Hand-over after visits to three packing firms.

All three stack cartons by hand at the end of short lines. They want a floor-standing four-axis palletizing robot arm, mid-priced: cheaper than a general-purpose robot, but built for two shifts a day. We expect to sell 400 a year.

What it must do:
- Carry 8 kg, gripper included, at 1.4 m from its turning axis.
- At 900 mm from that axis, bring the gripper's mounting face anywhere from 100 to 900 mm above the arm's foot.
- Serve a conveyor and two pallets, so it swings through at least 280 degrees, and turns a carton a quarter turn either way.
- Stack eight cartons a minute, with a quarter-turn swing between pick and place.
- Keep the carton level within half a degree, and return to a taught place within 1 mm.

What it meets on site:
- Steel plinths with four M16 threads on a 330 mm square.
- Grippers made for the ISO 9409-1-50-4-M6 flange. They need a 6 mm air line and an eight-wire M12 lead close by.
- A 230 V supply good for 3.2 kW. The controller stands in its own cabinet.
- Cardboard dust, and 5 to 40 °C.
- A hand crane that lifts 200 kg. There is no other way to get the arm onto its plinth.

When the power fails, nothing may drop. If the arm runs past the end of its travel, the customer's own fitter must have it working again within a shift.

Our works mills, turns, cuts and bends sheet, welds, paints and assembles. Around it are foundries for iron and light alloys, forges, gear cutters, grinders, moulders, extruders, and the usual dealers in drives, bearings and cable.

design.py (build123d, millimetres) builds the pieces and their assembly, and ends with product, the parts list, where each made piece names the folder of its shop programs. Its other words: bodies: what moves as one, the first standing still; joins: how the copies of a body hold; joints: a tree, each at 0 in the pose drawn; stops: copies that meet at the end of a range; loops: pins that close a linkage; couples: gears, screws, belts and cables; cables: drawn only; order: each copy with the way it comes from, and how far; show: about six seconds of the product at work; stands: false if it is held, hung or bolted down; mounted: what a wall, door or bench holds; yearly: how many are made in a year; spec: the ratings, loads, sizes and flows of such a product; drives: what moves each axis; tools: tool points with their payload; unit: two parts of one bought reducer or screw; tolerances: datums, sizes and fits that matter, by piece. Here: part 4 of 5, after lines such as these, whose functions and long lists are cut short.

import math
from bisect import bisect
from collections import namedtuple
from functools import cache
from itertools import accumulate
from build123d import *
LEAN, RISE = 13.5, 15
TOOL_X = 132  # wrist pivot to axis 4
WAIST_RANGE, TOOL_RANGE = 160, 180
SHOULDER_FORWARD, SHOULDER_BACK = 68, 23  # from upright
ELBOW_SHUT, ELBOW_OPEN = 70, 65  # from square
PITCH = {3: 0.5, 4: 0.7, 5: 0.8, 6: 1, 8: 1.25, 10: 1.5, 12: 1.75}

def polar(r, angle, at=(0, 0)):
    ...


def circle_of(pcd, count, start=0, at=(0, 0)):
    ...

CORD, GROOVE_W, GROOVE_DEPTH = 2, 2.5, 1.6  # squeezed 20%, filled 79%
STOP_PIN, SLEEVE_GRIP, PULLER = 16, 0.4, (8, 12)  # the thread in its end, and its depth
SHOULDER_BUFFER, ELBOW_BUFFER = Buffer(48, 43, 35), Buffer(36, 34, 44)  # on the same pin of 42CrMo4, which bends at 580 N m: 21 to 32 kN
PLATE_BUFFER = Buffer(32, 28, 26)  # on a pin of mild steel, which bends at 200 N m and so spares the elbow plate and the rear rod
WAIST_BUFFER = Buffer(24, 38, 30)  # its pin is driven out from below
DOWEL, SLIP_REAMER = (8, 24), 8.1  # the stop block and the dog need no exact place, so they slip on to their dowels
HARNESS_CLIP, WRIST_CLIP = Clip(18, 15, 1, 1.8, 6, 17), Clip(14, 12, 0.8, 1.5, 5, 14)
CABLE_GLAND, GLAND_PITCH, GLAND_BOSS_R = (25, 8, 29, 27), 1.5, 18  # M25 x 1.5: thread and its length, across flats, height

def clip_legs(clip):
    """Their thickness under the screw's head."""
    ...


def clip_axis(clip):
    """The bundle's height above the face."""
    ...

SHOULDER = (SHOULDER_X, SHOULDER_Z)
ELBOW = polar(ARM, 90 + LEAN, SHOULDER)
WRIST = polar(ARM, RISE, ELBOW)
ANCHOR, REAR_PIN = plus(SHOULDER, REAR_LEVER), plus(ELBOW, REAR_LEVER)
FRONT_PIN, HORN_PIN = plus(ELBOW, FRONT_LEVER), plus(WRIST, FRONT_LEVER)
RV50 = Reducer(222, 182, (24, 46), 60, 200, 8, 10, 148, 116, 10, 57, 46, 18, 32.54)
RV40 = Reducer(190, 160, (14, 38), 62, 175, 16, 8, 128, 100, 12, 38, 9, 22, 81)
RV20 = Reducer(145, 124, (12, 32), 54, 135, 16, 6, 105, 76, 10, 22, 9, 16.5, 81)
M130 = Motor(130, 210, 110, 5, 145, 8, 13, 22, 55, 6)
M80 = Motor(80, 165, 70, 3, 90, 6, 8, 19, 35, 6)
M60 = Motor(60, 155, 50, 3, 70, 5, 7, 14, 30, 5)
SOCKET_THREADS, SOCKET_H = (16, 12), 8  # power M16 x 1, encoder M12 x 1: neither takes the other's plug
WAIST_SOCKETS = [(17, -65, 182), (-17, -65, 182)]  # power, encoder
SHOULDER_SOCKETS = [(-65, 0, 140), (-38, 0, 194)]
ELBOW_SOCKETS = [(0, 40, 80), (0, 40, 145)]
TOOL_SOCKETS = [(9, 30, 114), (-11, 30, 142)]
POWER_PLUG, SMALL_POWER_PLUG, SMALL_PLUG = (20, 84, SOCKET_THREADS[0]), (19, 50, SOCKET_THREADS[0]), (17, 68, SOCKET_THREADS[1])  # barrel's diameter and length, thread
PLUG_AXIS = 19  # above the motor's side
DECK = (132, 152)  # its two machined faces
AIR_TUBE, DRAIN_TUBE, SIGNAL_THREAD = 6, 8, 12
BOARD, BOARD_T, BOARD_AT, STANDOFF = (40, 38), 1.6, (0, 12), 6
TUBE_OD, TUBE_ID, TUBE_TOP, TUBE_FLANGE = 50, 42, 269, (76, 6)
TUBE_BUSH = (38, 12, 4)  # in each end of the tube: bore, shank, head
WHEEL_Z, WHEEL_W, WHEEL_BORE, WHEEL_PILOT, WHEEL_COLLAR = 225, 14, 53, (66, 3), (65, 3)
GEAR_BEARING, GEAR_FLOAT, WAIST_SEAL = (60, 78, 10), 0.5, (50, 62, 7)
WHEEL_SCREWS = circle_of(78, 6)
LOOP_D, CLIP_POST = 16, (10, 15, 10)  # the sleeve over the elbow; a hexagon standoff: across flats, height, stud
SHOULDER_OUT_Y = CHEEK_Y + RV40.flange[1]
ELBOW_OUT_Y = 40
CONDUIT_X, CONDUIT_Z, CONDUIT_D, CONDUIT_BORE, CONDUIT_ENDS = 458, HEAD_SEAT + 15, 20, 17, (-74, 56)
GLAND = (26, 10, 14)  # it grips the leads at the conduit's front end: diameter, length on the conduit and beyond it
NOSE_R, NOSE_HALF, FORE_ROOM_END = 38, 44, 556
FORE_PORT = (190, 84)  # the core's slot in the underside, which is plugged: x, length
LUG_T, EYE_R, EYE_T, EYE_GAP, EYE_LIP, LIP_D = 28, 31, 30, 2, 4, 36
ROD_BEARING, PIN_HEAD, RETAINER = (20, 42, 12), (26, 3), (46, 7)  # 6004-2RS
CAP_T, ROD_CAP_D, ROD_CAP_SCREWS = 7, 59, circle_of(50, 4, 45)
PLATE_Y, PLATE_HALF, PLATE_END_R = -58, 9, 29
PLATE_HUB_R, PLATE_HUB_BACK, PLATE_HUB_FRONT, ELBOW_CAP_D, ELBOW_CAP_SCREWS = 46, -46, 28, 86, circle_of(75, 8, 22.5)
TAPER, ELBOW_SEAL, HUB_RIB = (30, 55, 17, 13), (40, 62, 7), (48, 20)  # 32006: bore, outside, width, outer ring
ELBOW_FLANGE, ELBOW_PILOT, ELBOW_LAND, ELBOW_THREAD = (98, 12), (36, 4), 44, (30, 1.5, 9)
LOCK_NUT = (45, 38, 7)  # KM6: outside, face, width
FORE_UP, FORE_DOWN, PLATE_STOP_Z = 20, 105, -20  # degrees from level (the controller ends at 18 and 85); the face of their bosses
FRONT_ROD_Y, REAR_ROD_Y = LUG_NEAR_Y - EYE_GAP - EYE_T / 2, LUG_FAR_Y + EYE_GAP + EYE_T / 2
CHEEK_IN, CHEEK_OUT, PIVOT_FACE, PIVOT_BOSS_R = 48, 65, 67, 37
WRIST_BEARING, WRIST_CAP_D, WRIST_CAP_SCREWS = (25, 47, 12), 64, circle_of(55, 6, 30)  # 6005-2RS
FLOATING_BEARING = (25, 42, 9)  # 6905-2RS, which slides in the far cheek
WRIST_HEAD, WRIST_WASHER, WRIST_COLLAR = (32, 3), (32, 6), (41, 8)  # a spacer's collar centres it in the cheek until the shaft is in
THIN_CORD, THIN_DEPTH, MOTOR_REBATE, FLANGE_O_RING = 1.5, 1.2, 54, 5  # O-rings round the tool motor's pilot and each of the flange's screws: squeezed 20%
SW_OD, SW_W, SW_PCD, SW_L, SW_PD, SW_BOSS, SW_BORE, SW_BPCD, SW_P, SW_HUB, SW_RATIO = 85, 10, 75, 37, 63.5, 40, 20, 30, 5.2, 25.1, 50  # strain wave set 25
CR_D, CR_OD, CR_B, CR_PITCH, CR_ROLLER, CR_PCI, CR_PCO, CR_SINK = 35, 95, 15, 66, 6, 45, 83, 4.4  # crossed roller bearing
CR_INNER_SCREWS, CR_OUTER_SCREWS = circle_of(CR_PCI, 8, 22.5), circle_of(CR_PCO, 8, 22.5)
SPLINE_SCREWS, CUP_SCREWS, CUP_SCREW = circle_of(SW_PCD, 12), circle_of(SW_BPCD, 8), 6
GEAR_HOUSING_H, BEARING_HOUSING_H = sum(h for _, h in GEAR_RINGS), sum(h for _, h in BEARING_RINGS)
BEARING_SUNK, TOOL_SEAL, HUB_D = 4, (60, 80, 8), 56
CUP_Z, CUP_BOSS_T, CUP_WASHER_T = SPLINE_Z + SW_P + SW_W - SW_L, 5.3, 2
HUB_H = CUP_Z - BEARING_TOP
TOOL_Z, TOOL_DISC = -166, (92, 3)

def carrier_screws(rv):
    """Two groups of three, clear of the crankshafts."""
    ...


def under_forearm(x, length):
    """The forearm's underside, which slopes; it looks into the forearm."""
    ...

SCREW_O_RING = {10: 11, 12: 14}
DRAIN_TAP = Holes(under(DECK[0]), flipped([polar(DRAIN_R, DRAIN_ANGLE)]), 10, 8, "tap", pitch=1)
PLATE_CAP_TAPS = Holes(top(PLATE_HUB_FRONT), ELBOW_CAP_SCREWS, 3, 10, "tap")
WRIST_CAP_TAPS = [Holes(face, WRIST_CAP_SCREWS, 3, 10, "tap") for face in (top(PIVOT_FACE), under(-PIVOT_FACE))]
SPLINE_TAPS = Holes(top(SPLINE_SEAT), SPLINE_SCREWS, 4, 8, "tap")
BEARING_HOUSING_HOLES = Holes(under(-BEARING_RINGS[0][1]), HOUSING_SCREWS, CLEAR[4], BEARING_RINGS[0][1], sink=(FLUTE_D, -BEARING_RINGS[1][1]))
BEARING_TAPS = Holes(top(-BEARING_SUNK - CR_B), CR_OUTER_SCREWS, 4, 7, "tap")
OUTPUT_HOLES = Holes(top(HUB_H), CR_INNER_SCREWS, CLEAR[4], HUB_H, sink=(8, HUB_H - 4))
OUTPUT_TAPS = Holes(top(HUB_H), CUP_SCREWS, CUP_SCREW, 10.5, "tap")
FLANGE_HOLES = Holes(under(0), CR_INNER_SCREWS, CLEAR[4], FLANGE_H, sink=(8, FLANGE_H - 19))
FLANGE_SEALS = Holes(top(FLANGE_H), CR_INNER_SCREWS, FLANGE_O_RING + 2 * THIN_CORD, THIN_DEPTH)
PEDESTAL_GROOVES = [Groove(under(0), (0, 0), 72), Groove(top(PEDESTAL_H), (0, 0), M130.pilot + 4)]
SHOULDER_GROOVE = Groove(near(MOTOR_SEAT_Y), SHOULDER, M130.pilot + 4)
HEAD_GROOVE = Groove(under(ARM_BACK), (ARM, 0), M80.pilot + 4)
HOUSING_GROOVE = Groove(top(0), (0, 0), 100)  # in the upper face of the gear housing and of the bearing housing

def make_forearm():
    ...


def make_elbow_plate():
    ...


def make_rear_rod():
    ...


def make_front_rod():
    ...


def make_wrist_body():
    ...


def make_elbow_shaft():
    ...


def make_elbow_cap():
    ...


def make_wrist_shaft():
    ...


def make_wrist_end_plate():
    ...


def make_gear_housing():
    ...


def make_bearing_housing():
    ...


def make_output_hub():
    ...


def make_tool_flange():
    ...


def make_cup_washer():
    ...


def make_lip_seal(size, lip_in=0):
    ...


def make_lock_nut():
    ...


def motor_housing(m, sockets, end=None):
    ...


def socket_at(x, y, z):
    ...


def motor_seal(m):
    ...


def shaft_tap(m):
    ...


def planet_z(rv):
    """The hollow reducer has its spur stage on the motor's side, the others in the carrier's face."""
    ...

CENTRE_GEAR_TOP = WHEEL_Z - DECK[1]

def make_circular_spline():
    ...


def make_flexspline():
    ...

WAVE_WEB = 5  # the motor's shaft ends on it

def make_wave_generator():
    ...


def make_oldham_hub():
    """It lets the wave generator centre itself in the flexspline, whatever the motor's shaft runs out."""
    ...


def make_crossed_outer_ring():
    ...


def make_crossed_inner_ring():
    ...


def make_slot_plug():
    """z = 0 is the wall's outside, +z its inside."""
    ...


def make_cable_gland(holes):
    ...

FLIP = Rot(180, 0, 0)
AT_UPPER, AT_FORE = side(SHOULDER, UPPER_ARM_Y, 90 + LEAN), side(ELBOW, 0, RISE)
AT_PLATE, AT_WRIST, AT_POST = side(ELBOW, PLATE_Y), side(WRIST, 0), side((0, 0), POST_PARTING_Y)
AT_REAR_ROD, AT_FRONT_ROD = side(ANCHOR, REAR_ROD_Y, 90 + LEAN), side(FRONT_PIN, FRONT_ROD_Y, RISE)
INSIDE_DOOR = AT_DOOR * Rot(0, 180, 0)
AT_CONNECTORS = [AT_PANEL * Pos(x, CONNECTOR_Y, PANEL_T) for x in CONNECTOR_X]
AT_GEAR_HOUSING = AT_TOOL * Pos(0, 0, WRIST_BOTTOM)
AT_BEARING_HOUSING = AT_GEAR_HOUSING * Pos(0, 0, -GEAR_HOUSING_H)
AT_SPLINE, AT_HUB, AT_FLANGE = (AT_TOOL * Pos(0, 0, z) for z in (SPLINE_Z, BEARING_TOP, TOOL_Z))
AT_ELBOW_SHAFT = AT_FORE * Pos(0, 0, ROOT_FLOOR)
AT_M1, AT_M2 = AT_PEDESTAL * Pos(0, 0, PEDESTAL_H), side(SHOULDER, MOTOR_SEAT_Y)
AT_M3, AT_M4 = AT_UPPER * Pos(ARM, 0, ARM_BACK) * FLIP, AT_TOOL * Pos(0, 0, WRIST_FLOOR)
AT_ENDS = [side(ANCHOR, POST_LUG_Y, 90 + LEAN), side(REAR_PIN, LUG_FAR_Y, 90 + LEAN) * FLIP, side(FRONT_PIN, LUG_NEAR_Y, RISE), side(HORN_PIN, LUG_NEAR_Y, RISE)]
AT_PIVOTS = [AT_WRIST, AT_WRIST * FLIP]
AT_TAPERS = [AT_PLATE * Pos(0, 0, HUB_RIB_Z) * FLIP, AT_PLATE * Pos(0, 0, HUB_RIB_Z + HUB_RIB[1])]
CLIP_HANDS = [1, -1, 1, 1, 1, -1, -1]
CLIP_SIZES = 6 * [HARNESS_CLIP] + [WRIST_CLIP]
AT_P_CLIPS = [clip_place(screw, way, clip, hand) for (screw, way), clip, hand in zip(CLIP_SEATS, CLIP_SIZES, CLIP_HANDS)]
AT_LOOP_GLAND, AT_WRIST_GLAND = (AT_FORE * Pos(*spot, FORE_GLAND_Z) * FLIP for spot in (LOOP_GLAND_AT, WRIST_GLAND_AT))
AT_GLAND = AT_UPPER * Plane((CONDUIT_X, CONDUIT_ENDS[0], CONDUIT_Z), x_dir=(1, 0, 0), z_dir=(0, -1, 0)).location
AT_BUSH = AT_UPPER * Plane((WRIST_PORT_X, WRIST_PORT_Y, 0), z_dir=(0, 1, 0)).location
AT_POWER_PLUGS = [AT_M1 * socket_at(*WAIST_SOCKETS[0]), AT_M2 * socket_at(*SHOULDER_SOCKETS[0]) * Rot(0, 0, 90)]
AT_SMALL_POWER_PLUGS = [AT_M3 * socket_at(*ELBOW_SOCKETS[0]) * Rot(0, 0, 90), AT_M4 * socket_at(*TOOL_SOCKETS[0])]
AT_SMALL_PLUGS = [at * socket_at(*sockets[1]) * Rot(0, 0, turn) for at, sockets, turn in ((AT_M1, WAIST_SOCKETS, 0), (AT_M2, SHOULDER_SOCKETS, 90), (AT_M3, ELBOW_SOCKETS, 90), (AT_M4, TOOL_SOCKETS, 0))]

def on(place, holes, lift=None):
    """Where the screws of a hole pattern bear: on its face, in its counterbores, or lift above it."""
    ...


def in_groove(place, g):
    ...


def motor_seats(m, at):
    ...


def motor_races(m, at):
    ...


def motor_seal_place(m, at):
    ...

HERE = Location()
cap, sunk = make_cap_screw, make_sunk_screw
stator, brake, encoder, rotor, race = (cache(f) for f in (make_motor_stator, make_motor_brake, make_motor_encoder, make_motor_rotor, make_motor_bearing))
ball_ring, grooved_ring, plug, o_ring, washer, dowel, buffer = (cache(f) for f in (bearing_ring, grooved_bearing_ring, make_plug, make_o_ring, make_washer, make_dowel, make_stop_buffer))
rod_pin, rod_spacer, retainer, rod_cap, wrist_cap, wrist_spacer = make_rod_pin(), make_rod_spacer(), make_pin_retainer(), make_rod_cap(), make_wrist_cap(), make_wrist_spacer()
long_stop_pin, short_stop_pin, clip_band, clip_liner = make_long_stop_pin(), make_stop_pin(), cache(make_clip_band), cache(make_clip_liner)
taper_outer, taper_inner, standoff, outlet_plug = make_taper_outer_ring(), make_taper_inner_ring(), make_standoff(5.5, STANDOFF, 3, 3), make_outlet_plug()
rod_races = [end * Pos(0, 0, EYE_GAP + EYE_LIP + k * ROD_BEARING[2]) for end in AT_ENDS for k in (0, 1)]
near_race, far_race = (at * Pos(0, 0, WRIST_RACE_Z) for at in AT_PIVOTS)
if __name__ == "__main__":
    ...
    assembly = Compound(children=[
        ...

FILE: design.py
        AT_M3 * motor_housing(M80, ELBOW_SOCKETS),  # Elbow motor housing-1
        AT_M3 * stator(M80),  # Elbow motor stator-1
        AT_M3 * brake(M80),  # Elbow motor brake-1
        AT_M3 * encoder(M80),  # Elbow motor encoder-1
        *[at * race(M80) for at in motor_races(M80, AT_M3)],  # Elbow motor bearing
        motor_seal_place(M80, AT_M3) * make_lip_seal(motor_seal(M80)),  # Elbow motor seal-1
        AT_M3 * rotor(M80),  # Elbow motor rotor-1
        *[at * cap(6, 20) for at in motor_seats(M80, AT_M3)],  # Elbow motor screw
        AT_FORE * make_forearm(),  # Forearm-1
        AT_FORE * under_forearm(*FORE_PORT).location * make_slot_plug(),  # Slot plug-1
        AT_LOOP_GLAND * make_cable_gland([((0, 0), LOOP_D)]),  # Loop gland-1
        AT_WRIST_GLAND * make_cable_gland([((0, 0), WRIST_CLIP.d)]),  # Wrist gland-1
        AT_ELBOW_SHAFT * make_elbow_shaft(),  # Elbow shaft-1
        *[at * taper_outer for at in AT_TAPERS],  # Taper roller bearing outer ring
        *[at * taper_inner for at in AT_TAPERS],  # Taper roller bearing inner ring
        AT_PLATE * Pos(0, 0, PLATE_HUB_BACK) * make_lip_seal(ELBOW_SEAL),  # Elbow seal-1
        AT_TAPERS[1] * Pos(0, 0, TAPER[2]) * make_lock_nut(),  # Elbow lock nut-1
        AT_PLATE * make_elbow_plate(),  # Elbow plate-1
        AT_PLATE * Pos(0, 0, PLATE_HUB_FRONT) * make_elbow_cap(),  # Elbow cap-1
        *[at * sunk(3, 16) for at in on(AT_PLATE, PLATE_CAP_TAPS, CAP_T)],  # Elbow cap screw
        AT_REAR_ROD * make_rear_rod(),  # Rear rod-1
        AT_FRONT_ROD * make_front_rod(),  # Front rod-1
        *[at * ball_ring(ROD_BEARING, True) for at in rod_races],  # Rod bearing outer ring
        *[at * ball_ring(ROD_BEARING, False) for at in rod_races],  # Rod bearing inner ring
        *[at * rod_spacer for at in AT_ENDS],  # Rod spacer
        *[at * Pos(0, 0, EYE_GAP + EYE_LIP + 2 * ROD_BEARING[2]) * rod_pin for at in AT_ENDS],  # Rod pin
        *[at * Pos(0, 0, -LUG_T) * FLIP * retainer for at in AT_ENDS],  # Pin retainer
        *[at * Pos(0, 0, -LUG_T - RETAINER[1]) * FLIP * sunk(8, 20) for at in AT_ENDS],  # Pin screw, thread lock
        *[at * Pos(0, 0, EYE_GAP + EYE_T) * rod_cap for at in AT_ENDS],  # Rod cap
        *[at * Pos(*p, EYE_GAP + EYE_T + CAP_T) * sunk(3, 16) for at in AT_ENDS for p in ROD_CAP_SCREWS],  # Rod cap screw
        AT_WRIST * make_wrist_body(),  # Wrist body-1
        AT_P_CLIPS[6] * clip_band(WRIST_CLIP),  # Wrist clip band-1
        AT_P_CLIPS[6] * clip_liner(WRIST_CLIP),  # Wrist clip liner-1
        AT_P_CLIPS[6] * Pos(WRIST_CLIP.reach, 0, clip_legs(WRIST_CLIP)) * cap(5, 10),  # Wrist clip screw, thread lock-1
        *[at * Pos(0, 0, NOSE_HALF) * wrist_spacer for at in AT_PIVOTS],  # Wrist spacer
        near_race * ball_ring(WRIST_BEARING, True),  # Wrist bearing outer ring-1
        near_race * ball_ring(WRIST_BEARING, False),  # Wrist bearing inner ring-1
        far_race * grooved_ring(FLOATING_BEARING, True),  # Floating bearing outer ring-1
        far_race * grooved_ring(FLOATING_BEARING, False),  # Floating bearing inner ring-1
        near_race * Pos(0, 0, WRIST_BEARING[2]) * make_wrist_shaft(),  # Wrist shaft-1
        far_race * Pos(0, 0, FLOATING_BEARING[2]) * make_wrist_end_plate(),  # Wrist end plate-1
        far_race * Pos(0, 0, FLOATING_BEARING[2] + WRIST_WASHER[1]) * sunk(8, 20),  # Pin screw, thread lock-5
        *[at * Pos(0, 0, PIVOT_FACE) * wrist_cap for at in AT_PIVOTS],  # Wrist cap
        *[at * sunk(3, 16) for taps in WRIST_CAP_TAPS for at in on(AT_WRIST, taps, CAP_T)],  # Wrist cap screw
        AT_M4 * motor_housing(M60, TOOL_SOCKETS),  # Tool motor housing-1
        AT_M4 * stator(M60),  # Tool motor stator-1
        AT_M4 * brake(M60),  # Tool motor brake-1
        AT_M4 * encoder(M60),  # Tool motor encoder-1
        *[at * race(M60) for at in motor_races(M60, AT_M4)],  # Tool motor bearing
        motor_seal_place(M60, AT_M4) * make_lip_seal(motor_seal(M60)),  # Tool motor seal-1
        AT_M4 * rotor(M60),  # Tool motor rotor-1
        *[at * cap(5, 16) for at in motor_seats(M60, AT_M4)],  # Tool motor screw
        AT_M4 * Pos(0, 0, -THIN_DEPTH / 2) * o_ring(M60.pilot, THIN_CORD),  # Tool motor O-ring-1
        AT_GEAR_HOUSING * make_gear_housing(),  # Gear housing-1
        AT_SPLINE * make_circular_spline(),  # Circular spline-1
        AT_SPLINE * make_flexspline(),  # Flexspline-1
        AT_SPLINE * make_wave_generator(),  # Wave generator-1
        AT_SPLINE * make_oldham_hub(),  # Wave generator hub-1
        AT_SPLINE * Pos(0, 0, -WAVE_WEB) * FLIP * cap(5, 16),  # Wave generator screw, thread lock-1
        *[at * cap(4, 16) for at in on(AT_GEAR_HOUSING, SPLINE_TAPS, SW_W)],  # Spline screw
        AT_HUB * make_output_hub(),  # Output hub-1
        AT_HUB * Pos(0, 0, HUB_H + CUP_BOSS_T) * make_cup_washer(),  # Cup washer-1
        *[at * cap(CUP_SCREW, 16) for at in on(AT_HUB, OUTPUT_TAPS, CUP_BOSS_T + CUP_WASHER_T)],  # Flexspline screw, thread lock
        *[at * cap(4, 10) for at in on(AT_HUB, OUTPUT_HOLES)],  # Hub screw, thread lock
        AT_HUB * Pos(0, 0, -CR_B) * make_crossed_outer_ring(),  # Crossed roller bearing outer ring-1
        AT_HUB * Pos(0, 0, -CR_B) * make_crossed_inner_ring(),  # Crossed roller bearing inner ring-1
        *[at * cap(4, 16) for at in on(AT_BEARING_HOUSING, BEARING_TAPS, CR_B - CR_SINK)],  # Crossed roller screw
        AT_BEARING_HOUSING * make_bearing_housing(),  # Bearing housing-1
        *[in_groove(at, HOUSING_GROOVE) * o_ring(HOUSING_GROOVE.bore, CORD) for at in (AT_BEARING_HOUSING, AT_GEAR_HOUSING)],  # Housing O-ring
        *[at * cap(4, 45) for at in on(AT_BEARING_HOUSING, BEARING_HOUSING_HOLES)],  # Housing screw
        AT_BEARING_HOUSING * Pos(0, 0, -BEARING_HOUSING_H) * make_lip_seal(TOOL_SEAL),  # Tool seal-1
        AT_FLANGE * make_tool_flange(),  # Tool flange-1
        *[at * o_ring(FLANGE_O_RING, THIN_CORD) for at in on(AT_FLANGE, FLANGE_SEALS, -THIN_DEPTH / 2)],  # Flange O-ring
        *[at * cap(4, 25) for at in on(AT_FLANGE, FLANGE_HOLES)],  # Flange screw, thread lock
    ])


# ---- Pieces
BLUE, BLACK, BRIGHT, DARK, RUBBER = "#3a9bff paint", "black paint", "bright steel", "blackened steel", "black rubber"
IRON, LIGHT_CAST, ALUMINIUM, STEEL, ALLOY = "cast iron", "aluminium A356", "aluminium 6061-T6", "steel C45", "alloy steel 42CrMo4"
SHEET, PLATE = "steel DC01", "mild steel S235"

MADE = {
    "Base": (IRON, BLACK), "Turntable": (IRON, BLUE), "Anchor post": (IRON, BLUE), "Elbow plate": (LIGHT_CAST, BLUE), "Rear rod": (LIGHT_CAST, BLUE), "Front rod": (LIGHT_CAST, BLUE),
    "Upper arm": (LIGHT_CAST, BLUE), "Forearm": (LIGHT_CAST, BLUE), "Wrist body": (LIGHT_CAST, BLUE),
    "Motor pedestal": (ALUMINIUM, BLUE), "Gear housing": (ALUMINIUM, BLUE), "Bearing housing": (ALUMINIUM, BLUE), "Rod cap": (ALUMINIUM, BLUE), "Wrist cap": (ALUMINIUM, BLUE), "Elbow cap": (ALUMINIUM, BLUE),
    "Stop block": (STEEL, BLACK), "Stop dog": (STEEL, BLUE), "Centre tube": (STEEL, BRIGHT), "Elbow shaft": (STEEL, DARK), "Rod pin": (STEEL, BRIGHT), "Wrist shaft": (STEEL, BRIGHT),
    "Rod spacer": (STEEL, DARK), "Wrist spacer": (STEEL, DARK), "Pin retainer": (STEEL, BLUE), "Wrist end plate": (STEEL, BRIGHT), "Output hub": (STEEL, BRIGHT), "Tool flange": (STEEL, "nickel"),
    "Waist wheel": (ALLOY, BRIGHT), "Waist pinion": (ALLOY, BRIGHT),
    "Connector panel": (PLATE, BLACK), "Battery cover": (PLATE, BLACK), "Shoulder cover": (SHEET, BLUE), "Cup washer": (STEEL, DARK), "Battery board": ("FR4", "green plastic"),
    "Waist stop pin": (ALLOY, DARK), "Long stop pin": (ALLOY, DARK), "Stop pin": (PLATE, DARK),
}
CAP_SCREWS = {  # class 12.9
    "Stop block screw": "M10x40", "Panel screw": "M4x10", "Connector screw": "M4x8", "Battery cover screw": "M4x8", "Board screw": "M3x6", "Earth screw": "M5x10", "Tube screw": "M5x16",
    "Waist case screw": "M10x40", "Waist carrier screw": "M10x35", "Wheel screw, thread lock": "M5x16", "Dog screw": "M8x25", "Pedestal screw": "M5x40", "Waist motor screw": "M8x25",
    "Shoulder case screw": "M8x40", "Shoulder carrier screw": "M12x40", "Input gear screw, thread lock": "M6x70", "Shoulder motor screw": "M8x25", "Post screw": "M10x35", "Shoulder cover screw": "M4x10",
    "Elbow case screw": "M6x35", "Elbow carrier screw": "M10x45", "Elbow motor screw": "M6x20", "Tool motor screw": "M5x16", "Wave generator screw, thread lock": "M5x16", "Spline screw": "M4x16",
    "Flexspline screw, thread lock": "M6x16", "Hub screw, thread lock": "M4x10", "Crossed roller screw": "M4x16", "Housing screw": "M4x45", "Flange screw, thread lock": "M4x25",
    "Pinion screw, thread lock": "M6x35", "Harness clip screw, thread lock": "M6x12", "Wrist clip screw, thread lock": "M5x10",
}
SUNK_SCREWS = {"Elbow cap screw": "M3x16", "Rod cap screw": "M3x16", "Wrist cap screw": "M3x16", "Pin screw, thread lock": "M8x20", "Clip screw": "M4x12"}


def bought(name, material, finish, grams, *threads):
    return {"bought": name, "material": material, "finish": finish, "grams": grams, **({"threads": list(threads)} if threads else {})}


def thread(male, d, pitch, start, end, place=HERE):
    return {"male": male, "d": d, "pitch": pitch, "from": list((place * Pos(*start)).position), "to": list((place * Pos(*end)).position)}


def taps(spots, d, z0, z1):
    return [thread(False, d, PITCH[d], (*p, z0), (*p, z1)) for p in spots]


def motor_pieces(axis, name, m, sockets, grams):
    housing, laminations, shaft, coil, disc_reader, races = grams
    return {
        f"{axis} motor housing": bought(name, "aluminium", BLACK, housing, *(thread(True, d, 1, (0, 0, 0), (0, 0, SOCKET_H), socket_at(*s)) for s, d in zip(sockets, SOCKET_THREADS))),
        f"{axis} motor stator": bought(name, "electrical steel", "copper", laminations),
        f"{axis} motor rotor": bought(name, "steel", BRIGHT, shaft, thread(False, shaft_tap(m), PITCH[shaft_tap(m)], (0, 0, -m.out), (0, 0, 18 - m.out))),
        f"{axis} motor brake": bought(name, "steel", DARK, coil),
        f"{axis} motor encoder": bought(name, "PC", "black plastic", disc_reader),
        f"{axis} motor bearing": bought(name, "bearing steel", BRIGHT, races),
        f"{axis} motor seal": bought(name, "rubber NBR", RUBBER, round(m.shaft / 4)),
    }


def reducer_pieces(axis, name, rv, grams):
    case, carrier, lobes, cranks, races, gear = grams
    return {
        f"{axis} reducer case": bought(name, "ductile iron", DARK, case),
        f"{axis} reducer carrier": bought(name, "ductile iron", BRIGHT, carrier, *taps(carrier_screws(rv), rv.out_screw, 0, 18)),
        f"{axis} reducer cycloid disc": bought(name, "bearing steel", BRIGHT, lobes),
        f"{axis} reducer crankshaft": bought(name, "bearing steel", BRIGHT, cranks),
        f"{axis} reducer main bearing": bought(name, "bearing steel", BRIGHT, races),
        f"{axis} reducer seal": bought(name, "rubber NBR", RUBBER, round(rv.carrier / 16)),
        f"{axis} reducer input gear": bought(name, "alloy steel", BRIGHT, gear, *(taps(WHEEL_SCREWS, 5, CENTRE_GEAR_TOP, planet_z(rv)) if rv is RV50 else [])),
        f"{axis} case O-ring": bought(f"O-ring {rv.spigot - 3.2:g} x 2, NBR", "rubber NBR", RUBBER, 2),
        f"{axis} carrier O-ring": bought(f"O-ring {rv.carrier - 8.7:g} x 2, NBR", "rubber NBR", RUBBER, 1.5),
    }


def bearing_pieces(use, name, outer, inner, *threads):
    return {f"{use} outer ring": bought(name, "bearing steel", BRIGHT, outer), f"{use} inner ring": bought(name, "bearing steel", BRIGHT, inner, *threads)}


def seal_piece(size, grams):
    return bought("rotary shaft seal {} x {} x {}, type A, nbr".format(*size), "rubber NBR", RUBBER, grams)


def plug_piece(name, size, grams):
    return bought(f"{name}, M{size[2]}x1", "zinc", "nickel", grams, thread(False, size[2], 1, (0, 0, 0), (0, 0, SOCKET_H + 1)))


def clip_pieces(use, clip, band, liner):
    name = f"P-clip {clip.d} mm, band {clip.wide} wide, rubber-lined steel, M{clip.screw}"
    return {f"{use} clip band": bought(name, "steel", DARK, band), f"{use} clip liner": bought(name, "rubber EPDM", RUBBER, liner)}


def gland_piece(insert):
    d, long, *_ = CABLE_GLAND
    return bought(f"cable gland M{d}x{GLAND_PITCH}, nickel-plated brass, {insert}", "brass", "nickel", 73, thread(True, d, GLAND_PITCH, (0, 0, 0), (0, 0, -long)))


def standoff_piece(af, high, stud, d, grams):
    return bought(f"hexagon standoff M{d} x {high}, male and female, {af} across flats, nickel-plated brass", "brass", "nickel", grams, thread(True, d, PITCH[d], (0, 0, 0), (0, 0, -stud)), thread(False, d, PITCH[d], (0, 0, high), (0, 0, high / 6)))


def buffer_piece(buffer, colour, finish, grams):
    return bought(f"polyurethane buffer sleeve {buffer.od} x {buffer.length}, for a {STOP_PIN} mm pin, 90 Shore A, {colour}", "TPU", finish, grams)


SERVO = "AC servo motor, {} mm frame, {} W, {} N m, {} rpm rated and {} at most, 230 V, with oil seal, 24 V holding brake {} N m and 17-bit absolute encoder"
STRAIN_WAVE = "strain wave reducer, cup component set 25, 50 to 1, 39 N m, cup drilled for 8 x M6, Oldham hub bored 14 for an end screw"
PIECES = {
    **{name: {"folder": name.lower().replace(" ", "_"), "material": material, "finish": finish} for name, (material, finish) in MADE.items()},
    **{name: {"bought": f"ISO4762 {size}", "finish": DARK} for name, size in CAP_SCREWS.items()},
    **{name: {"bought": f"ISO10642 {size}", "finish": BLUE} for name, size in SUNK_SCREWS.items()},
    "Pinion washer": bought("hardened shaft-end washer 6.4 x 22 x 4", "steel", DARK, 11),
    "Post dowel": {"bought": "ISO2338 8x24"},
    "Shoulder carrier washer": {"bought": "ISO7089 M12"},
    "Tube O-ring": {"bought": "ORING 46x2.5"},
    "Tool motor O-ring": {"bought": f"ORING {M60.pilot}x{THIN_CORD}"}, "Flange O-ring": {"bought": f"ORING {FLANGE_O_RING}x{THIN_CORD}"},
    **{f"{use} O-ring": {"bought": f"ORING {bore}x{CORD}"} for use, bore in (
        ("Small screw", SCREW_O_RING[10]), ("Large screw", SCREW_O_RING[12]), ("Pedestal", PEDESTAL_GROOVES[0].bore), ("Waist motor", PEDESTAL_GROOVES[1].bore),
        ("Shoulder motor", SHOULDER_GROOVE.bore), ("Elbow motor", HEAD_GROOVE.bore), ("Housing", HOUSING_GROOVE.bore))},
    **motor_pieces("Waist", SERVO.format(130, 1500, 6, 2500, 3000, 10), M130, WAIST_SOCKETS, (2500, 3500, 1900, 1100, 90, 130)),
    **motor_pieces("Shoulder", SERVO.format(130, 1500, 6, 2500, 3000, 10) + " in a narrow cap", M130, SHOULDER_SOCKETS, (2200, 3500, 1900, 1100, 90, 130)),
    **motor_pieces("Elbow", SERVO.format(80, 750, 2.4, 3000, 5000, 3.2), M80, ELBOW_SOCKETS, (900, 1200, 750, 300, 30, 55)),
    **motor_pieces("Tool", SERVO.format(60, 400, 1.27, 3000, 5000, 1.5), M60, TOOL_SOCKETS, (450, 620, 400, 150, 20, 28)),
    **reducer_pieces("Waist", "hollow cycloidal reducer, size 50C, 32.54 to 1, 490 N m, with main bearings and centre gear", RV50, (4900, 4300, 1350, 160, 280, 480)),
    **reducer_pieces("Shoulder", "cycloidal reducer, size 40E, 81 to 1, 412 N m, with main bearings and input gear", RV40, (3300, 2900, 1050, 175, 230, 290)),
    **reducer_pieces("Elbow", "cycloidal reducer, size 20E, 81 to 1, 167 N m, with main bearings and input gear", RV20, (1050, 1950, 470, 115, 180, 200)),
    "Circular spline": bought(STRAIN_WAVE, "cast iron", "grey steel", 210),
    "Flexspline": bought(STRAIN_WAVE, "alloy steel", BRIGHT, 84),
    "Wave generator": bought(STRAIN_WAVE, "bearing steel", BRIGHT, 150),
    "Wave generator hub": bought(STRAIN_WAVE, "steel", BRIGHT, 66),
    **bearing_pieces("Crossed roller bearing", "bolted crossed roller bearing 35 x 95 x 15, static 22.3 kN", 371, 249, *taps(CR_INNER_SCREWS, 4, 0, CR_B)),
    **bearing_pieces("Taper roller bearing", "taper roller bearing 32006, 30 x 55 x 17", 56, 114),
    **bearing_pieces("Gear bearing", "thin section bearing 60 x 78 x 10, radial, 11.4 kN", 55, 48),
    **bearing_pieces("Floating bearing", "deep groove ball bearing 6905-2RS, 25 x 42 x 9, radial, 7 kN", 24, 18),
    **{f"{use} bearing {part} ring": {"bought": f"BEARING {size}"} for use, size in (("Rod", 6004), ("Wrist", 6005)) for part in ("outer", "inner")},
    "Waist seal": seal_piece(WAIST_SEAL, 37), "Elbow seal": seal_piece(ELBOW_SEAL, 26), "Tool seal": seal_piece(TOOL_SEAL, 40),
    "Elbow lock nut": bought("self-locking shaft nut KM6, M30x1.5", "steel", DARK, 40, thread(False, ELBOW_THREAD[0], ELBOW_THREAD[1], (0, 0, 0), (0, 0, LOCK_NUT[2]))),
    "Grease nipple": bought("straight grease nipple, M6 x 5.5", "steel", "zinc steel", 3.1, thread(True, 6, 1, (0, 0, 0), (0, 0, -5.5))),
    "Grease outlet plug": bought("taper screw plug DIN906 M8x1, steel, hexagon socket 4", "mild steel S235", DARK, 2.5, thread(True, 8, 1, (0, 0, 0), (0, 0, -8))),
    "Stop dowel": bought("hardened dowel pin {} m6 x {}, steel, ISO 8734".format(*DOWEL), "bearing steel 100Cr6", BRIGHT, 9),
    "Waist stop buffer": buffer_piece(WAIST_BUFFER, "black", RUBBER, 12), "Long stop buffer": buffer_piece(SHOULDER_BUFFER, "blue", "#3a9bff plastic", 83),
    "Elbow stop buffer": buffer_piece(ELBOW_BUFFER, "blue", "#3a9bff plastic", 34), "Stop buffer": buffer_piece(PLATE_BUFFER, "blue", "#3a9bff plastic", 21),
    **clip_pieces("Harness", HARNESS_CLIP, 12, 2.6), **clip_pieces("Wrist", WRIST_CLIP, 6, 1.4),
    "Clip standoff, thread lock": standoff_piece(*CLIP_POST, HARNESS_CLIP.screw, 10),
    "Loop gland": gland_piece("for 13 to 18 mm"), "Wrist gland": gland_piece("for 10 to 16 mm"), "Motor lead gland": gland_piece("with an insert for two leads"),
    "Slot plug": bought("oval blind grommet for an 84 x 28 slot in 6 to 8 mm", "rubber", RUBBER, 10),
    "Earth washer": bought("serrated lock washer DIN 6798 A 5.3", "spring steel", "zinc steel", 0.3),
    "Power plug": plug_piece("angled servo power plug, keyed, 6 poles, 20 A", POWER_PLUG, 85),
    "Small power plug": plug_piece("short angled servo power plug, keyed, 6 poles, 14 A", SMALL_POWER_PLUG, 50),
    "Small plug": plug_piece("angled servo encoder plug, keyed, 8 poles, 2 A", SMALL_PLUG, 50),
    "Heavy connector": bought("heavy-duty connector, size 6B, bulkhead housing with lever, earth and two pin modules of 3 x 40 A + 4 x 10 A", "aluminium", "grey paint", 190),
    "Signal connector": bought("heavy-duty connector, size 6B, bulkhead housing with lever and 24-pole socket insert, 10 A", "aluminium", "grey paint", 190),
    "Gripper socket": bought("M12 panel connector, A-coded, 8 poles, 30 V, 2 A, screwed in from the front, M12x1", "brass", "nickel", 14, thread(True, SIGNAL_THREAD, 1, (0, 0, 0), (0, 0, -9))),
    "Drain union": bought("push-in bulkhead union for 8 mm tube, M14x1, with blanking plug", "brass", "nickel", 25, thread(True, 14, 1, (0, 0, 0), (0, 0, -11))),
    "Drain fitting": bought("straight push-in fitting for 8 mm tube, M10x1, with sealing ring", "brass", "nickel", 15, thread(True, DRAIN_TAP.d, 1, (0, 0, 0), (0, 0, -7))),
    "Tube bush": bought("push-in insulating end bush for a 42 mm bore, rounded throat 38", "PA6", "black plastic", 7),
    "Cover plug": bought("snap-in blanking cap for a 20 mm opening in 2 mm sheet", "PA6", "black plastic", 1.3),
    "Conduit gland": bought("push-on gland for 20 mm conduit, with a sealing insert for four leads", "PA6", "black plastic", 7),
    "Air union": bought("push-in bulkhead union for 6 mm tube, M12x1", "brass", "nickel", 16, thread(True, 12, 1, (0, 0, 0), (0, 0, -11))),
    "Grommet": bought("open cable grommet, 24 mm bore, for a 30 mm hole in 2 mm sheet", "rubber", RUBBER, 4),
    "Cable bush": bought("push-in cable bush for a 24 mm hole, 18 mm bore", "rubber", RUBBER, 3),
    "Conduit": bought("PVC conduit 20 x 17, cut to 130", "PVC", "#b8b4b0 plastic", 16),
    "Long conduit clip": bought("snap-in conduit clip 20, 31 long", "PA6", "black plastic", 12),
    "Short conduit clip": bought("snap-in conduit clip 20, 26 long", "PA6", "black plastic", 11),
    "Standoff": standoff_piece(5.5, STANDOFF, 3, 3, 1.2),
    "Encoder backup cell": bought("primary lithium cell ER14250, 3.6 V 1.2 Ah, with leads and plug", "steel", "#5a3c96 plastic", 10),
    "Cell clip": bought("nylon P-clip for 14.5 mm", "PA6", "white plastic", 1),
    "Earth lug": bought("ring terminal M5 for 2.5 mm2", "copper", "tin", 1.5),
}


# ---- What moves together
def n(name, first=1, last=None):
    return [f"{name}-{k}" for k in range(first, (last or first) + 1)]


def ones(*names):
    return [f"{name}-1" for name in names]


def motor_shell(axis):
    return ones(*(f"{axis} motor {part}" for part in ("housing", "stator", "brake", "encoder", "seal"))) + n(f"{axis} motor bearing", 1, 2)


def reducer_case(axis):
    return ones(f"{axis} reducer case", f"{axis} reducer seal") + n(f"{axis} reducer main bearing", 1, 2)


def reducer_carrier(axis):  # the discs orbit and the crankshafts turn; here they ride on the carrier
    return n(f"{axis} reducer carrier") + n(f"{axis} reducer cycloid disc", 1, 2) + n(f"{axis} reducer crankshaft", 1, 2)


def stop_parts(name, k=1):
    return n(f"{name} pin", k) + n(f"{name} buffer", k)


def clip_parts(use, k):
    return n(f"{use} clip band", k) + n(f"{use} clip liner", k) + n(f"{use} clip screw, thread lock", k)


def pin_side(k):
    return n("Rod pin", k) + n("Rod spacer", k) + n("Pin retainer", k) + n("Pin screw, thread lock", k) + n("Rod bearing inner ring", 2 * k - 1, 2 * k)


def eye_side(k):
    return n("Rod cap", k) + n("Rod cap screw", 4 * k - 3, 4 * k) + n("Rod bearing outer ring", 2 * k - 1, 2 * k)


ELBOW_STOP_PARTS = n("Long stop pin", 3) + n("Elbow stop buffer")
BODIES = {
    "base": n("Base"),
    "turntable": ones("Turntable", "Stop dog", "Waist case O-ring", "Gear bearing outer ring", "Waist seal", "Motor pedestal", "Shoulder case O-ring", "Anchor post") + n("Dog screw", 1, 2)
    + reducer_case("Waist") + n("Waist case screw", 1, 8) + n("Pedestal screw", 1, 4) + n("Grease nipple") + motor_shell("Waist") + n("Waist motor screw", 1, 4)
    + reducer_case("Shoulder") + n("Shoulder case screw", 1, 16) + motor_shell("Shoulder") + n("Shoulder motor screw", 1, 4) + n("Power plug", 1, 2) + n("Small plug", 1, 2)
    + n("Post dowel", 1, 2) + n("Post screw", 1, 4) + n("Stop dowel", 3, 4) + stop_parts("Long stop") + stop_parts("Long stop", 2) + pin_side(1)
    + ones("Pedestal O-ring", "Waist motor O-ring", "Shoulder motor O-ring", "Clip standoff, thread lock") + n("Grease outlet plug", 1, 2) + [copy for k in (3, 4, 5) for copy in clip_parts("Harness", k)],
    "waist gear": ones("Waist reducer input gear", "Waist wheel") + n("Wheel screw, thread lock", 1, 6) + n("Gear bearing inner ring", 1, 2),
    "waist rotor": ones("Waist motor rotor", "Waist pinion", "Pinion washer", "Pinion screw, thread lock"),
    "upper arm": ones("Upper arm", "Shoulder carrier O-ring", "Shoulder cover", "Grommet", "Long conduit clip", "Short conduit clip", "Conduit", "Elbow case O-ring") + reducer_carrier("Shoulder")
    + n("Shoulder carrier screw", 1, 6) + n("Shoulder cover screw", 1, 6) + clip_parts("Harness", 6) + n("Clip screw", 1, 2) + n("Grease nipple", 2, 3)
    + reducer_case("Elbow") + n("Elbow case screw", 1, 16) + motor_shell("Elbow") + n("Elbow motor screw", 1, 4) + n("Small plug", 3) + n("Small power plug")
    + ones("Elbow motor O-ring", "Cover plug", "Conduit gland", "Cable bush", "Motor lead gland") + ELBOW_STOP_PARTS + n("Large screw O-ring", 1, 6) + n("Shoulder carrier washer", 1, 6),
    "shoulder rotor": ones("Shoulder motor rotor", "Shoulder reducer input gear", "Input gear screw, thread lock"),
    "forearm": ones("Forearm", "Elbow carrier O-ring", "Elbow shaft", "Elbow lock nut", "Wrist shaft", "Wrist end plate") + reducer_carrier("Elbow") + n("Elbow carrier screw", 1, 6)
    + n("Taper roller bearing inner ring", 1, 2) + n("Small screw O-ring", 7, 12) + n("Slot plug") + n("Air union", 2) + n("Wrist spacer", 1, 2) + n("Pin screw, thread lock", 5)
    + ones("Wrist bearing inner ring", "Floating bearing inner ring", "Loop gland", "Wrist gland") + n("Gripper socket", 2) + n("Grease outlet plug", 3),
    "elbow rotor": ones("Elbow motor rotor", "Elbow reducer input gear") + n("Input gear screw, thread lock", 2),
    "elbow plate": ones("Elbow plate", "Elbow seal", "Elbow cap") + n("Elbow cap screw", 1, 8) + n("Taper roller bearing outer ring", 1, 2) + pin_side(2) + pin_side(3) + stop_parts("Stop") + stop_parts("Stop", 2),
    "rear rod": n("Rear rod") + eye_side(1) + eye_side(2),
    "front rod": n("Front rod") + eye_side(3) + eye_side(4),
    "wrist": ones("Wrist body", "Gear housing", "Circular spline", "Crossed roller bearing outer ring", "Bearing housing", "Tool seal", "Tool motor O-ring") + pin_side(4) + n("Wrist cap", 1, 2)
    + ones("Wrist bearing outer ring", "Floating bearing outer ring") + n("Wrist cap screw", 1, 12) + motor_shell("Tool") + n("Tool motor screw", 1, 4) + n("Small plug", 4) + n("Small power plug", 2)
    + n("Spline screw", 1, 12) + n("Crossed roller screw", 1, 8) + n("Housing screw", 1, 12) + n("Housing O-ring", 1, 2) + n("Grease nipple", 4) + n("Grease outlet plug", 4) + clip_parts("Wrist", 1),
    "tool": ones("Tool flange", "Output hub", "Flexspline", "Cup washer", "Crossed roller bearing inner ring") + n("Flexspline screw, thread lock", 1, 8) + n("Hub screw, thread lock", 1, 8)
    + n("Flange screw, thread lock", 1, 8) + n("Flange O-ring", 1, 8),
    "tool rotor": ones("Tool motor rotor", "Wave generator", "Wave generator hub", "Wave generator screw, thread lock"),
}
UP, DOWN, NEAR, FAR, FRONT, REAR = (0, 0, 1), (0, 0, -1), (0, -1, 0), (0, 1, 0), (1, 0, 0), (-1, 0, 0)


def hinge(name, on_body, moves, at, axis, **more):
    return {"name": name, "type": "hinge", "on": on_body, "moves": moves, "at": list(at), "axis": list(axis), **more}


def pivot(at, y):
    return [at[0], y, at[1]]


SQUARE = RISE - LEAN  # how far the elbow stands open
FREE_LEAN = FORE_UP - RISE - (ELBOW_OPEN - SQUARE) - 1  # of the shoulder: from here forward the elbow can open to the end of its range
TOOL_POINT = [WRIST[0] + TOOL_X, 0, WRIST[1] + TOOL_Z]
# The ranges of shoulder and elbow are each axis's own. Together they are held by the controller to a forearm between 18 degrees above level and 85 below;
# past that the forearm meets its two stops on the elbow plate, which end the plate pivot's range. The other pivots swing as far as the parallelograms take them.
JOINTS = [
    hinge("waist", "base", "turntable", (0, 0, DECK[1]), UP, range=[-WAIST_RANGE, WAIST_RANGE]),
    hinge("shoulder", "turntable", "upper arm", pivot(SHOULDER, SHOULDER_OUT_Y), NEAR, range=[-SHOULDER_FORWARD - LEAN, SHOULDER_BACK - LEAN]),
    hinge("elbow", "upper arm", "forearm", pivot(ELBOW, ELBOW_OUT_Y), NEAR, range=[-ELBOW_SHUT - SQUARE, ELBOW_OPEN - SQUARE], after={"shoulder": FREE_LEAN}),
    hinge("wrist pivot", "forearm", "wrist", pivot(WRIST, 0), NEAR),
    hinge("tool", "wrist", "tool", TOOL_POINT, UP, range=[-TOOL_RANGE, TOOL_RANGE]),
    hinge("plate pivot", "forearm", "elbow plate", pivot(ELBOW, PLATE_Y), NEAR, range=[RISE - FORE_UP, RISE + FORE_DOWN]),
    hinge("anchor pin", "turntable", "rear rod", pivot(ANCHOR, REAR_ROD_Y), NEAR),
    hinge("front pin", "elbow plate", "front rod", pivot(FRONT_PIN, FRONT_ROD_Y), NEAR),
    hinge("waist gear", "turntable", "waist gear", (0, 0, WHEEL_Z), UP),
    hinge("waist rotor", "turntable", "waist rotor", AT_M1.position, UP),
    hinge("shoulder rotor", "turntable", "shoulder rotor", AT_M2.position, NEAR),
    hinge("elbow rotor", "upper arm", "elbow rotor", AT_M3.position, NEAR),
    hinge("tool rotor", "wrist", "tool rotor", AT_M4.position, UP),
]
STOP_HOLDERS = [(stop_parts("Waist stop"), "Stop block-1"), (stop_parts("Long stop"), "Turntable-1"), (stop_parts("Long stop", 2), "Anchor post-1"), (ELBOW_STOP_PARTS, "Upper arm-1"),
                (stop_parts("Stop"), "Elbow plate-1"), (stop_parts("Stop", 2), "Elbow plate-1")]
JOINS = [
    ["Gear bearing inner ring-1", "Waist wheel-1", "press"], ["Gear bearing inner ring-2", "Waist reducer input gear-1", "press"],
    ["Waist seal-1", "Turntable-1", "press"], ["Elbow seal-1", "Elbow plate-1", "press"], ["Tool seal-1", "Bearing housing-1", "press"],
    *([dowel_copy, "Turntable-1", "press"] for dowel_copy in n("Post dowel", 1, 2) + n("Stop dowel", 3, 4)), *([dowel_copy, "Base-1", "press"] for dowel_copy in n("Stop dowel", 1, 2)),
    *(join for (pin_copy, sleeve), holder in STOP_HOLDERS for join in ([pin_copy, holder, "press"], [sleeve, pin_copy, "press"])),
    *([cup, "Elbow plate-1", "press"] for cup in n("Taper roller bearing outer ring", 1, 2)),
    *([f"Rod bearing outer ring-{k}", "Rear rod-1" if k < 5 else "Front rod-1", "press"] for k in range(1, 9)),
    ["Wrist bearing outer ring-1", "Wrist body-1", "press"],
    ["Cable bush-1", "Upper arm-1", "press"], *([bush_copy, "Centre tube-1", "press"] for bush_copy in n("Tube bush", 1, 2)),
    ["Conduit gland-1", "Conduit-1", "press"], ["Cover plug-1", "Shoulder cover-1", "snap"],
    ["Slot plug-1", "Forearm-1", "snap"],  # its lips grip by their own spring
    ["Grommet-1", "Shoulder cover-1", "snap"], ["Conduit-1", "Long conduit clip-1", "clamp"], ["Conduit-1", "Short conduit clip-1", "clamp"], ["Encoder backup cell-1", "Cell clip-1", "clamp"],
]


# ---- Order of assembly
def put(copies, way, travel):
    return {"put": copies, "from": list(way), "travel": travel}


def group(name, first, steps, way, travel):
    """Built aside on its first pieces, then put in as one."""
    return [{"group": name, "steps": [{"put": first}, *steps]}, put([f"@{name}"], way, travel)]


def heading(place, local=UP):
    return tuple(round(v, 6) for v in (place * Pos(*local)).position - place.position)


def back(way):
    return tuple(-v for v in way)


def motor_unit(axis):
    return motor_shell(axis) + n(f"{axis} motor rotor")


def rings(use, k):
    return n(f"{use} outer ring", k) + n(f"{use} inner ring", k)


def reducer_steps(axis, count, way, steps=()):
    """A reducer with its O-rings, put in from the carrier's side and screwed down."""
    return [*group(f"{axis} reducer".lower(), reducer_case(axis) + reducer_carrier(axis), [*steps, put(n(f"{axis} case O-ring"), back(way), 60), put(n(f"{axis} carrier O-ring"), way, 10)], way, 200),
            put(n(f"{axis} case screw", 1, count), way, 120)]


def motor_steps(axis, k, way):
    """A motor with its input gear, put in and screwed down."""
    return [put(n(f"{axis} motor O-ring"), way, 80),
            *group(f"{axis} motor".lower(), motor_unit(axis), [put(n(f"{axis} reducer input gear"), back(way), 80), put(n("Input gear screw, thread lock", k), back(way), 100)], way, 300),
            put(n(f"{axis} motor screw", 1, 4), way, 260)]


def stop_steps(parts, way):
    return [put([copy], way, 60) for copy in parts]


def clip_steps(use, k, place):
    """A clip is closed round its bundle, and screwed down."""
    *clip, screw = clip_parts(use, k)
    return [put(clip, heading(place), 20), put([screw], heading(place), 20)]


def eye_steps(k):
    way = heading(AT_ENDS[k - 1])
    return [put(rings("Rod bearing", 2 * k - 1), way, 50), put(rings("Rod bearing", 2 * k), way, 50), put(n("Rod spacer", k), back(way), 20)]


def pin_steps(k):
    way = heading(AT_ENDS[k - 1])
    return [put(n("Rod pin", k), way, 80), put(n("Pin retainer", k), back(way), 40), put(n("Pin screw, thread lock", k), back(way), 50), put(n("Rod cap", k), way, 30), put(n("Rod cap screw", 4 * k - 3, 4 * k), way, 40)]


def plug_step(copy, place, away):
    return {"put": [copy], "path": [[12 * v for v in heading(place)], [250 * v for v in away]]}


ORDER = [
    {"put": n("Base")},
    *({"put": copies, "path": [[0, 0, 14], [-150, 0, 0]]} for k in (1, 2) for copies in (clip_parts("Harness", k)[:2], clip_parts("Harness", k)[2:])), put(n("Small screw O-ring", 1, 6), UP, 80),
    put(n("Drain fitting"), DOWN, 150), put(n("Stop dowel", 1, 2), UP, 100), *group("stop block", n("Stop block"), stop_steps(stop_parts("Waist stop"), UP), UP, 100), put(n("Stop block screw", 1, 4), UP, 100),
    *group("turntable", n("Turntable"), [
        put(n("Waist seal"), DOWN, 100), put(n("Clip standoff, thread lock"), heading(AT_P_CLIPS[4]), 30), put(n("Grease outlet plug"), NEAR, 30),
        put(n("Stop dowel", 3, 4), DOWN, 30), *stop_steps(stop_parts("Long stop"), FAR),
        *reducer_steps("Waist", RV50.count, DOWN, group("waist gear", n("Waist reducer input gear"), [
            put(rings("Gear bearing", 2), DOWN, 20), put(n("Waist wheel"), UP, 40), put(n("Wheel screw, thread lock", 1, 6), UP, 50), put(rings("Gear bearing", 1), UP, 20)], UP, 60)),
        put(n("Stop dog"), DOWN, 60), put(n("Dog screw", 1, 2), DOWN, 60)], UP, 150),
    put(n("Waist carrier screw", 1, 6), DOWN, 200),
    *group("centre tube", n("Centre tube"), [put(n("Tube O-ring"), UP, 150), put(n("Tube bush"), DOWN, 30)], DOWN, 300), put(n("Tube screw", 1, 4), DOWN, 170), put(n("Tube bush", 2), UP, 30),
    put(n("Earth lug"), DOWN, 150), put(n("Earth washer"), DOWN, 150), put(n("Earth screw"), DOWN, 170),
    *(step for k in (3, 4, 5) for step in clip_steps("Harness", k, AT_P_CLIPS[k - 1])),
    *group("pedestal", n("Motor pedestal"), [put(n("Pedestal O-ring"), DOWN, 20), put(n("Waist motor O-ring"), UP, 20)], UP, 320),
    put(n("Pedestal screw", 1, 4), UP, 320), put(n("Grease nipple"), NEAR, 120),
    *group("waist motor", motor_unit("Waist"), [put(n("Waist pinion"), DOWN, 70), put(n("Pinion washer"), DOWN, 30), put(n("Pinion screw, thread lock"), DOWN, 60)], UP, 350), put(n("Waist motor screw", 1, 4), UP, 280),
    *reducer_steps("Shoulder", RV40.count, FAR), *motor_steps("Shoulder", 1, NEAR), put(n("Grease outlet plug", 2), NEAR, 260),
    put(n("Post dowel", 1, 2), FAR, 60), *group("anchor post", n("Anchor post"), stop_steps(stop_parts("Long stop", 2), FAR), FAR, 120), put(n("Post screw", 1, 4), FAR, 120),
    *group("upper arm", n("Upper arm"), [
        put(ones("Long conduit clip", "Short conduit clip"), NEAR, 40), put(n("Clip screw", 1, 2), NEAR, 50), put(n("Conduit"), heading(AT_UPPER, FAR), 200), put(n("Conduit gland"), heading(AT_GLAND), 30),
        put(n("Cable bush"), heading(AT_BUSH), 60), put(n("Motor lead gland"), FAR, 40), put(n("Grease nipple", 2, 3), FAR, 70),
        put(n("Large screw O-ring", 1, 6), NEAR, 20), *stop_steps(ELBOW_STOP_PARTS, NEAR),
        *reducer_steps("Elbow", RV20.count, NEAR), *motor_steps("Elbow", 2, FAR)], FAR, 300),
    put(n("Shoulder carrier washer", 1, 6), FAR, 80), put(n("Shoulder carrier screw", 1, 6), FAR, 120), *clip_steps("Harness", 6, AT_P_CLIPS[5]),
    *group("shoulder cover", n("Shoulder cover"), [put(n("Grommet"), FAR, 20), put(n("Cover plug"), FAR, 20)], FAR, 40), put(n("Shoulder cover screw", 1, 6), FAR, 40),
    *group("forearm", n("Forearm"), [put(n("Small screw O-ring", 7, 12), FAR, 40), put(n("Air union", 2), FAR, 40), put(n("Gripper socket", 2), FAR, 40), put(n("Grease outlet plug", 3), heading(AT_FORE, REAR), 30),
                                     put(n("Slot plug"), heading(AT_FORE, NEAR), 40), put(ones("Loop gland", "Wrist gland"), FAR, 40)], NEAR, 150),
    put(n("Elbow shaft"), NEAR, 100), put(n("Elbow carrier screw", 1, 6), NEAR, 160),
    *group("elbow plate", n("Elbow plate"), [put(n("Taper roller bearing outer ring"), FAR, 50), put(n("Taper roller bearing inner ring"), FAR, 50), put(n("Elbow seal"), FAR, 20),
                                             put(n("Taper roller bearing outer ring", 2), NEAR, 50), *stop_steps(stop_parts("Stop") + stop_parts("Stop", 2), FAR)], NEAR, 120),
    put(n("Taper roller bearing inner ring", 2), NEAR, 60), put(n("Elbow lock nut"), NEAR, 40), put(n("Elbow cap"), NEAR, 30), put(n("Elbow cap screw", 1, 8), NEAR, 40),
    *group("rear rod", n("Rear rod"), eye_steps(1) + eye_steps(2), REAR, 300), *pin_steps(1), *pin_steps(2),
    *group("wrist", n("Wrist body"), [
        put(rings("Wrist bearing", 1), NEAR, 40), *clip_steps("Wrist", 1, AT_P_CLIPS[6]), put(n("Grease outlet plug", 4), REAR, 20), put(n("Tool motor O-ring"), UP, 30),
        put(motor_unit("Tool"), UP, 280), put(n("Tool motor screw", 1, 4), UP, 260), put(ones("Wave generator", "Wave generator hub"), DOWN, 40), put(n("Wave generator screw, thread lock"), DOWN, 40),
        *group("tool drive", n("Bearing housing"), [
            put(rings("Crossed roller bearing", 1), UP, 40), put(n("Crossed roller screw", 1, 8), UP, 40), put(n("Output hub"), UP, 30), put(n("Hub screw, thread lock", 1, 8), UP, 40),
            put(n("Tool seal"), DOWN, 20), *group("flange", n("Tool flange"), [put(n("Flange O-ring", 1, 8), UP, 20)], DOWN, 50), put(n("Flange screw, thread lock", 1, 8), DOWN, 60),
            put(n("Housing O-ring"), UP, 30), put(n("Gear housing"), UP, 40), put(n("Housing O-ring", 2), UP, 30), put(n("Grease nipple", 4), FAR, 30),
            put(n("Flexspline"), UP, 50), put(n("Cup washer"), UP, 50), put(n("Flexspline screw, thread lock", 1, 8), UP, 60), put(n("Circular spline"), UP, 30), put(n("Spline screw", 1, 12), UP, 40)], DOWN, 60),
        put(n("Housing screw", 1, 12), DOWN, 100), put(n("Wrist spacer"), FAR, 20)], FRONT, 200),
    put(n("Wrist shaft"), NEAR, 160), put(n("Wrist spacer", 2), FAR, 50), put(rings("Floating bearing", 1), FAR, 40), put(n("Wrist end plate"), FAR, 30), put(n("Pin screw, thread lock", 5), FAR, 40),
    *(step for k, way in ((1, NEAR), (2, FAR)) for step in (put(n("Wrist cap", k), way, 30), put(n("Wrist cap screw", 6 * k - 5, 6 * k), way, 40))),
    *group("front rod", n("Front rod"), eye_steps(3) + eye_steps(4), NEAR, 60), *pin_steps(3), *pin_steps(4),
    *(plug_step(f"Power plug-{k + 1}", at, NEAR) for k, at in enumerate(AT_POWER_PLUGS)),
    *(plug_step(f"Small power plug-{k + 1}", at, (FRONT, FAR)[k]) for k, at in enumerate(AT_SMALL_POWER_PLUGS)),
    *(plug_step(f"Small plug-{k + 1}", at, (NEAR, NEAR, FRONT, FAR)[k]) for k, at in enumerate(AT_SMALL_PLUGS)),
    *group("connector panel", n("Connector panel"), [put(ones("Drain union", "Air union", "Gripper socket"), REAR, 40), put(ones("Heavy connector", "Signal connector"), REAR, 40), put(n("Connector screw", 1, 8), REAR, 80)], REAR, 60),
    put(n("Panel screw", 1, 6), REAR, 90),
    *group("battery", n("Battery cover"), [put(n("Standoff", 1, 2), FRONT, 20), put(n("Battery board"), FRONT, 20), put(n("Board screw", 1, 2), FRONT, 20),
                                           *group("cell", n("Cell clip"), [put(n("Encoder backup cell"), FAR, 40)], FRONT, 30), put(n("Board screw", 3), FRONT, 30)], REAR, 90),
    put(n("Battery cover screw", 1, 2), REAR, 90),
]


# ---- Harness. A screwed clip or a gland grips it on both sides of every joint, and a braided sleeve covers it wherever it moves.
# Between the grips its points ride on the links here.
# The leads are robot cable, for bends of five diameters and a twist of 360 degrees a metre. They are drawn in with their crimped contacts, which then latch into the plugs.
def via(body, point, way, place=HERE):
    return body, (place * Pos(*point)).position, Vector(heading(place, way)).normalized()


def on_arm(point, way):
    return via("upper arm", point, way, AT_UPPER)


def on_forearm(point, way):
    return via("forearm", point, way, AT_FORE)


def clipped(body, k, along=0):
    """A bundle's place in a clip, so far along it from the middle."""
    return via(body, (0, CLIP_HANDS[k] * along, clip_axis(CLIP_SIZES[k])), (0, CLIP_HANDS[k], 0), AT_P_CLIPS[k])


def arc_middle(start, end):
    (body, p, a), (_, q, b) = start, end
    way = (q - p).normalized()
    return body, (p + q) / 2 + (a - b) * ((q - p).length / 4 / (1 + a.dot(way))), way


def run(*stations):
    """A way through these stations. On one link two arcs lead from each to the next; across a joint it bends as it likes."""
    out = [stations[0]]
    for start, end in zip(stations, stations[1:]):
        (link, p, a), (body, q, b) = start, end
        chord = q - p
        if link == body and (a.dot(b) < 0.6 or chord.cross(a + b).length > 0.03 * chord.length):
            k, square = chord.dot(a + b), chord.dot(chord)
            tangent = square / (k + math.sqrt(k * k + 2 * (1 - a.dot(b)) * square))
            joint = body, (p + q + (a - b) * tangent) / 2, (chord - (a + b) * tangent).normalized()
            out += [arc_middle(start, joint), joint, arc_middle(joint, end)]
        out.append(end)
    return out


def laid(bundle, lane):
    """One lead's place in a bundle that runs without a twist: its distance from the middle, and its angle from the top at the start."""
    before, (x, y) = bundle[0][2], polar(*lane)
    across, out = (Vector(UP) - before * before.Z).normalized(), []
    for body, at, way in bundle:
        across, before = across - (before + way) * (across.dot(way) / (1 + before.dot(way))), way
        out.append((body, at + across * x + way.cross(across) * y, way))
    return out


def cable(d, finish, *stations):
    return {"d": d, "finish": finish, "through": [[body, [round(v, 2) for v in at], [round(v, 4) for v in way]] for body, at, way in run(*stations)]}


def from_connector(k, x, y):
    return via("base", (x, y, -14), DOWN, AT_CONNECTORS[k])


def into_plug(body, place, size):
    return [via(body, (size[1] - size[0] / 2 + out, 0, PLUG_AXIS), REAR, place) for out in (2, -12)]


def through_gland(place, spot=(0, 0), body="forearm"):
    return [via(body, (*spot, z), UP, place) for z in (-6, CABLE_GLAND[3])]


# Two bundles rise side by side through the centre tube, and leave it away from the pedestal. The far one twists over 545 mm, the near one over 735.
NEAR_RISER, FAR_RISER = circle_of(HARNESS_CLIP.d + 0.6, 2, 61)
TUBE_FOOT, SLEEVE_END = DECK[0] - TUBE_FLANGE[1] - TUBE_BUSH[2], 8
NEAR_BUNDLE = run(clipped("base", 0, -SLEEVE_END), clipped("base", 0), via("base", (-96, 25, 34), (1, 1, 0.2)), via("base", (*NEAR_RISER, TUBE_FOOT), UP), via("turntable", (*NEAR_RISER, 259), UP),
                  via("turntable", (-33, 48, 317), (-0.8, 1, 0.1)), via("turntable", (14, 137, 295), (1, -0.15, -0.3)), clipped("turntable", 2), clipped("turntable", 3), clipped("turntable", 3, SLEEVE_END))
FAR_BUNDLE = run(clipped("base", 1, -SLEEVE_END), clipped("base", 1), via("base", (-73, 61, 30), (1, 0, -0.15)), via("base", (-4, -9, 75), (0, -0.25, 1)), via("base", (*FAR_RISER, TUBE_FOOT), UP),
                 via("turntable", (*FAR_RISER, 245), UP), via("turntable", (-50, 22, 303), (-1, 0.35, 0.1)), clipped("turntable", 4), via("turntable", (-96, 147, 293), (0.6, 1, 0.15)),
                 via("turntable", (72, 252, 371), (1, -0.05, 0.55)), on_arm((-2, 0, -51), UP), clipped("upper arm", 5), on_arm((110, -2, -2), FRONT), on_arm((290, -6, 10), FRONT))
# The loop over the elbow stays on the forearm's far side: it is 460 long, and its glands are 90 to 376 apart. A rubber cuff lies where it passes the forearm's edge.
CUFF_END, CUFF_WAY, CUFF_SIZE = Vector(588, -231, -107), Vector(0.65, -1, 0.5).normalized(), (20, 26)
CUFF = [on_arm(CUFF_END - CUFF_WAY * along, CUFF_WAY) for along in (CUFF_SIZE[1], 0)]
ELBOW_LOOP = run(*(via("upper arm", (0, 0, z), UP, AT_GLAND) for z in (0, GLAND[2])), on_arm((502, -147, -25), (0.3, 0.05, -1)), *CUFF, *((body, at, -way) for body, at, way in through_gland(AT_LOOP_GLAND)[::-1]))
# The loop behind the conduit is as tight as its leads may be bent.
TOOL_BUNDLE = run(on_arm((390, -24, 12), FRONT), on_arm((465, -8, 2), (1, 0.3, -0.05)), on_arm((511, 50, -1), FAR), on_arm((485, 86, 24), (-1, 0, 0.9)), on_arm((CONDUIT_X, 50, CONDUIT_Z), NEAR),
                  *ELBOW_LOOP, on_forearm((297, 35, 9), (1, -0.2, -0.1)))

# The loop past the wrist pivot is 320 long, and its grips are 150 to 200 apart.
WRIST_LOOP = run(*through_gland(AT_WRIST_GLAND), via("wrist", (-3, -31, -147), (1, -0.45, -0.4), AT_WRIST), via("wrist", (63, -86, -137), (0.95, -0.85, 1), AT_WRIST), clipped("wrist", 6, -4), clipped("wrist", 6, WRIST_CLIP.wide / 2))
WRIST_BUNDLE = run(on_forearm((492, -27, 12), (1, -0.1, -0.1)), *WRIST_LOOP)
NEAR_LANES = [(4.2, 217), (5.7, 307), (4.2, 37), (5.7, 127)]  # waist power and encoder, shoulder power and encoder
FAR_LANES = [(5, 15), (5.7, 303), (5.5, 92), (5.7, 155), (5.7, 244), (0.9, 199)]  # elbow power and encoder, tool power and encoder, air, gripper
TOOL_LANES, WRIST_LANES = [(3.9, 335), (4.1, 72), (4.1, 165), (4.6, 245)], [(3.3, 0), (3.3, 180)]
POWER, SIGNAL, SLEEVED, BRAID = "#e8963c plastic", "#6cb878 plastic", "#9c9a98 plastic", "#55524f plastic"
AT_BOARD = INSIDE_DOOR * Pos(*BOARD_AT, STANDOFF + BOARD_T)
BOARD_IN, BOARD_OUT = (4, -13), (-2, 4)  # its two sockets

# The cabinet holds the main switch and breakers, the four servo drives (230 V, 3.2 kVA), the 24 V supply, the safety relay and the stop buttons, which cut the drives and let the brakes close.
# Power connector:  drives 1 and 2 -> 40 A pins -> waist and shoulder motors, 6 A (18 A peak), 4 x 1.5 mm2;  drive 3 -> 10 A pins -> elbow motor, 3 A (9 A), 4 x 0.75;
#                   drive 4 -> 10 A pins -> tool motor, 2.8 A (8.4 A), 4 x 0.5.  Protective earth -> each motor, and the lug under the base's deck.
# Signal connector: 5 V, 0.15 A and one RS-485 pair from each drive -> its absolute encoder.  24 V brake outputs 1 to 4 (0.8, 0.8, 0.5, 0.3 A) -> a pair in each power cable.
# 3.6 V from the backup cell -> battery board (470 ohms against a short, a diode for each axis against charging) -> the battery pair of each encoder cable, 0.1 mA in all.
# For the gripper, from the panel to the forearm: air at 6 bar between the unions; 24 V, 1 A and six signal lines between the M12 connectors.
CABLES = [
    cable(9, POWER, from_connector(0, -3, -20), *laid(NEAR_BUNDLE, NEAR_LANES[0]), via("turntable", (37, -163, 320), (-1, -0.15, 0.95)), *into_plug("turntable", AT_POWER_PLUGS[0], POWER_PLUG)),
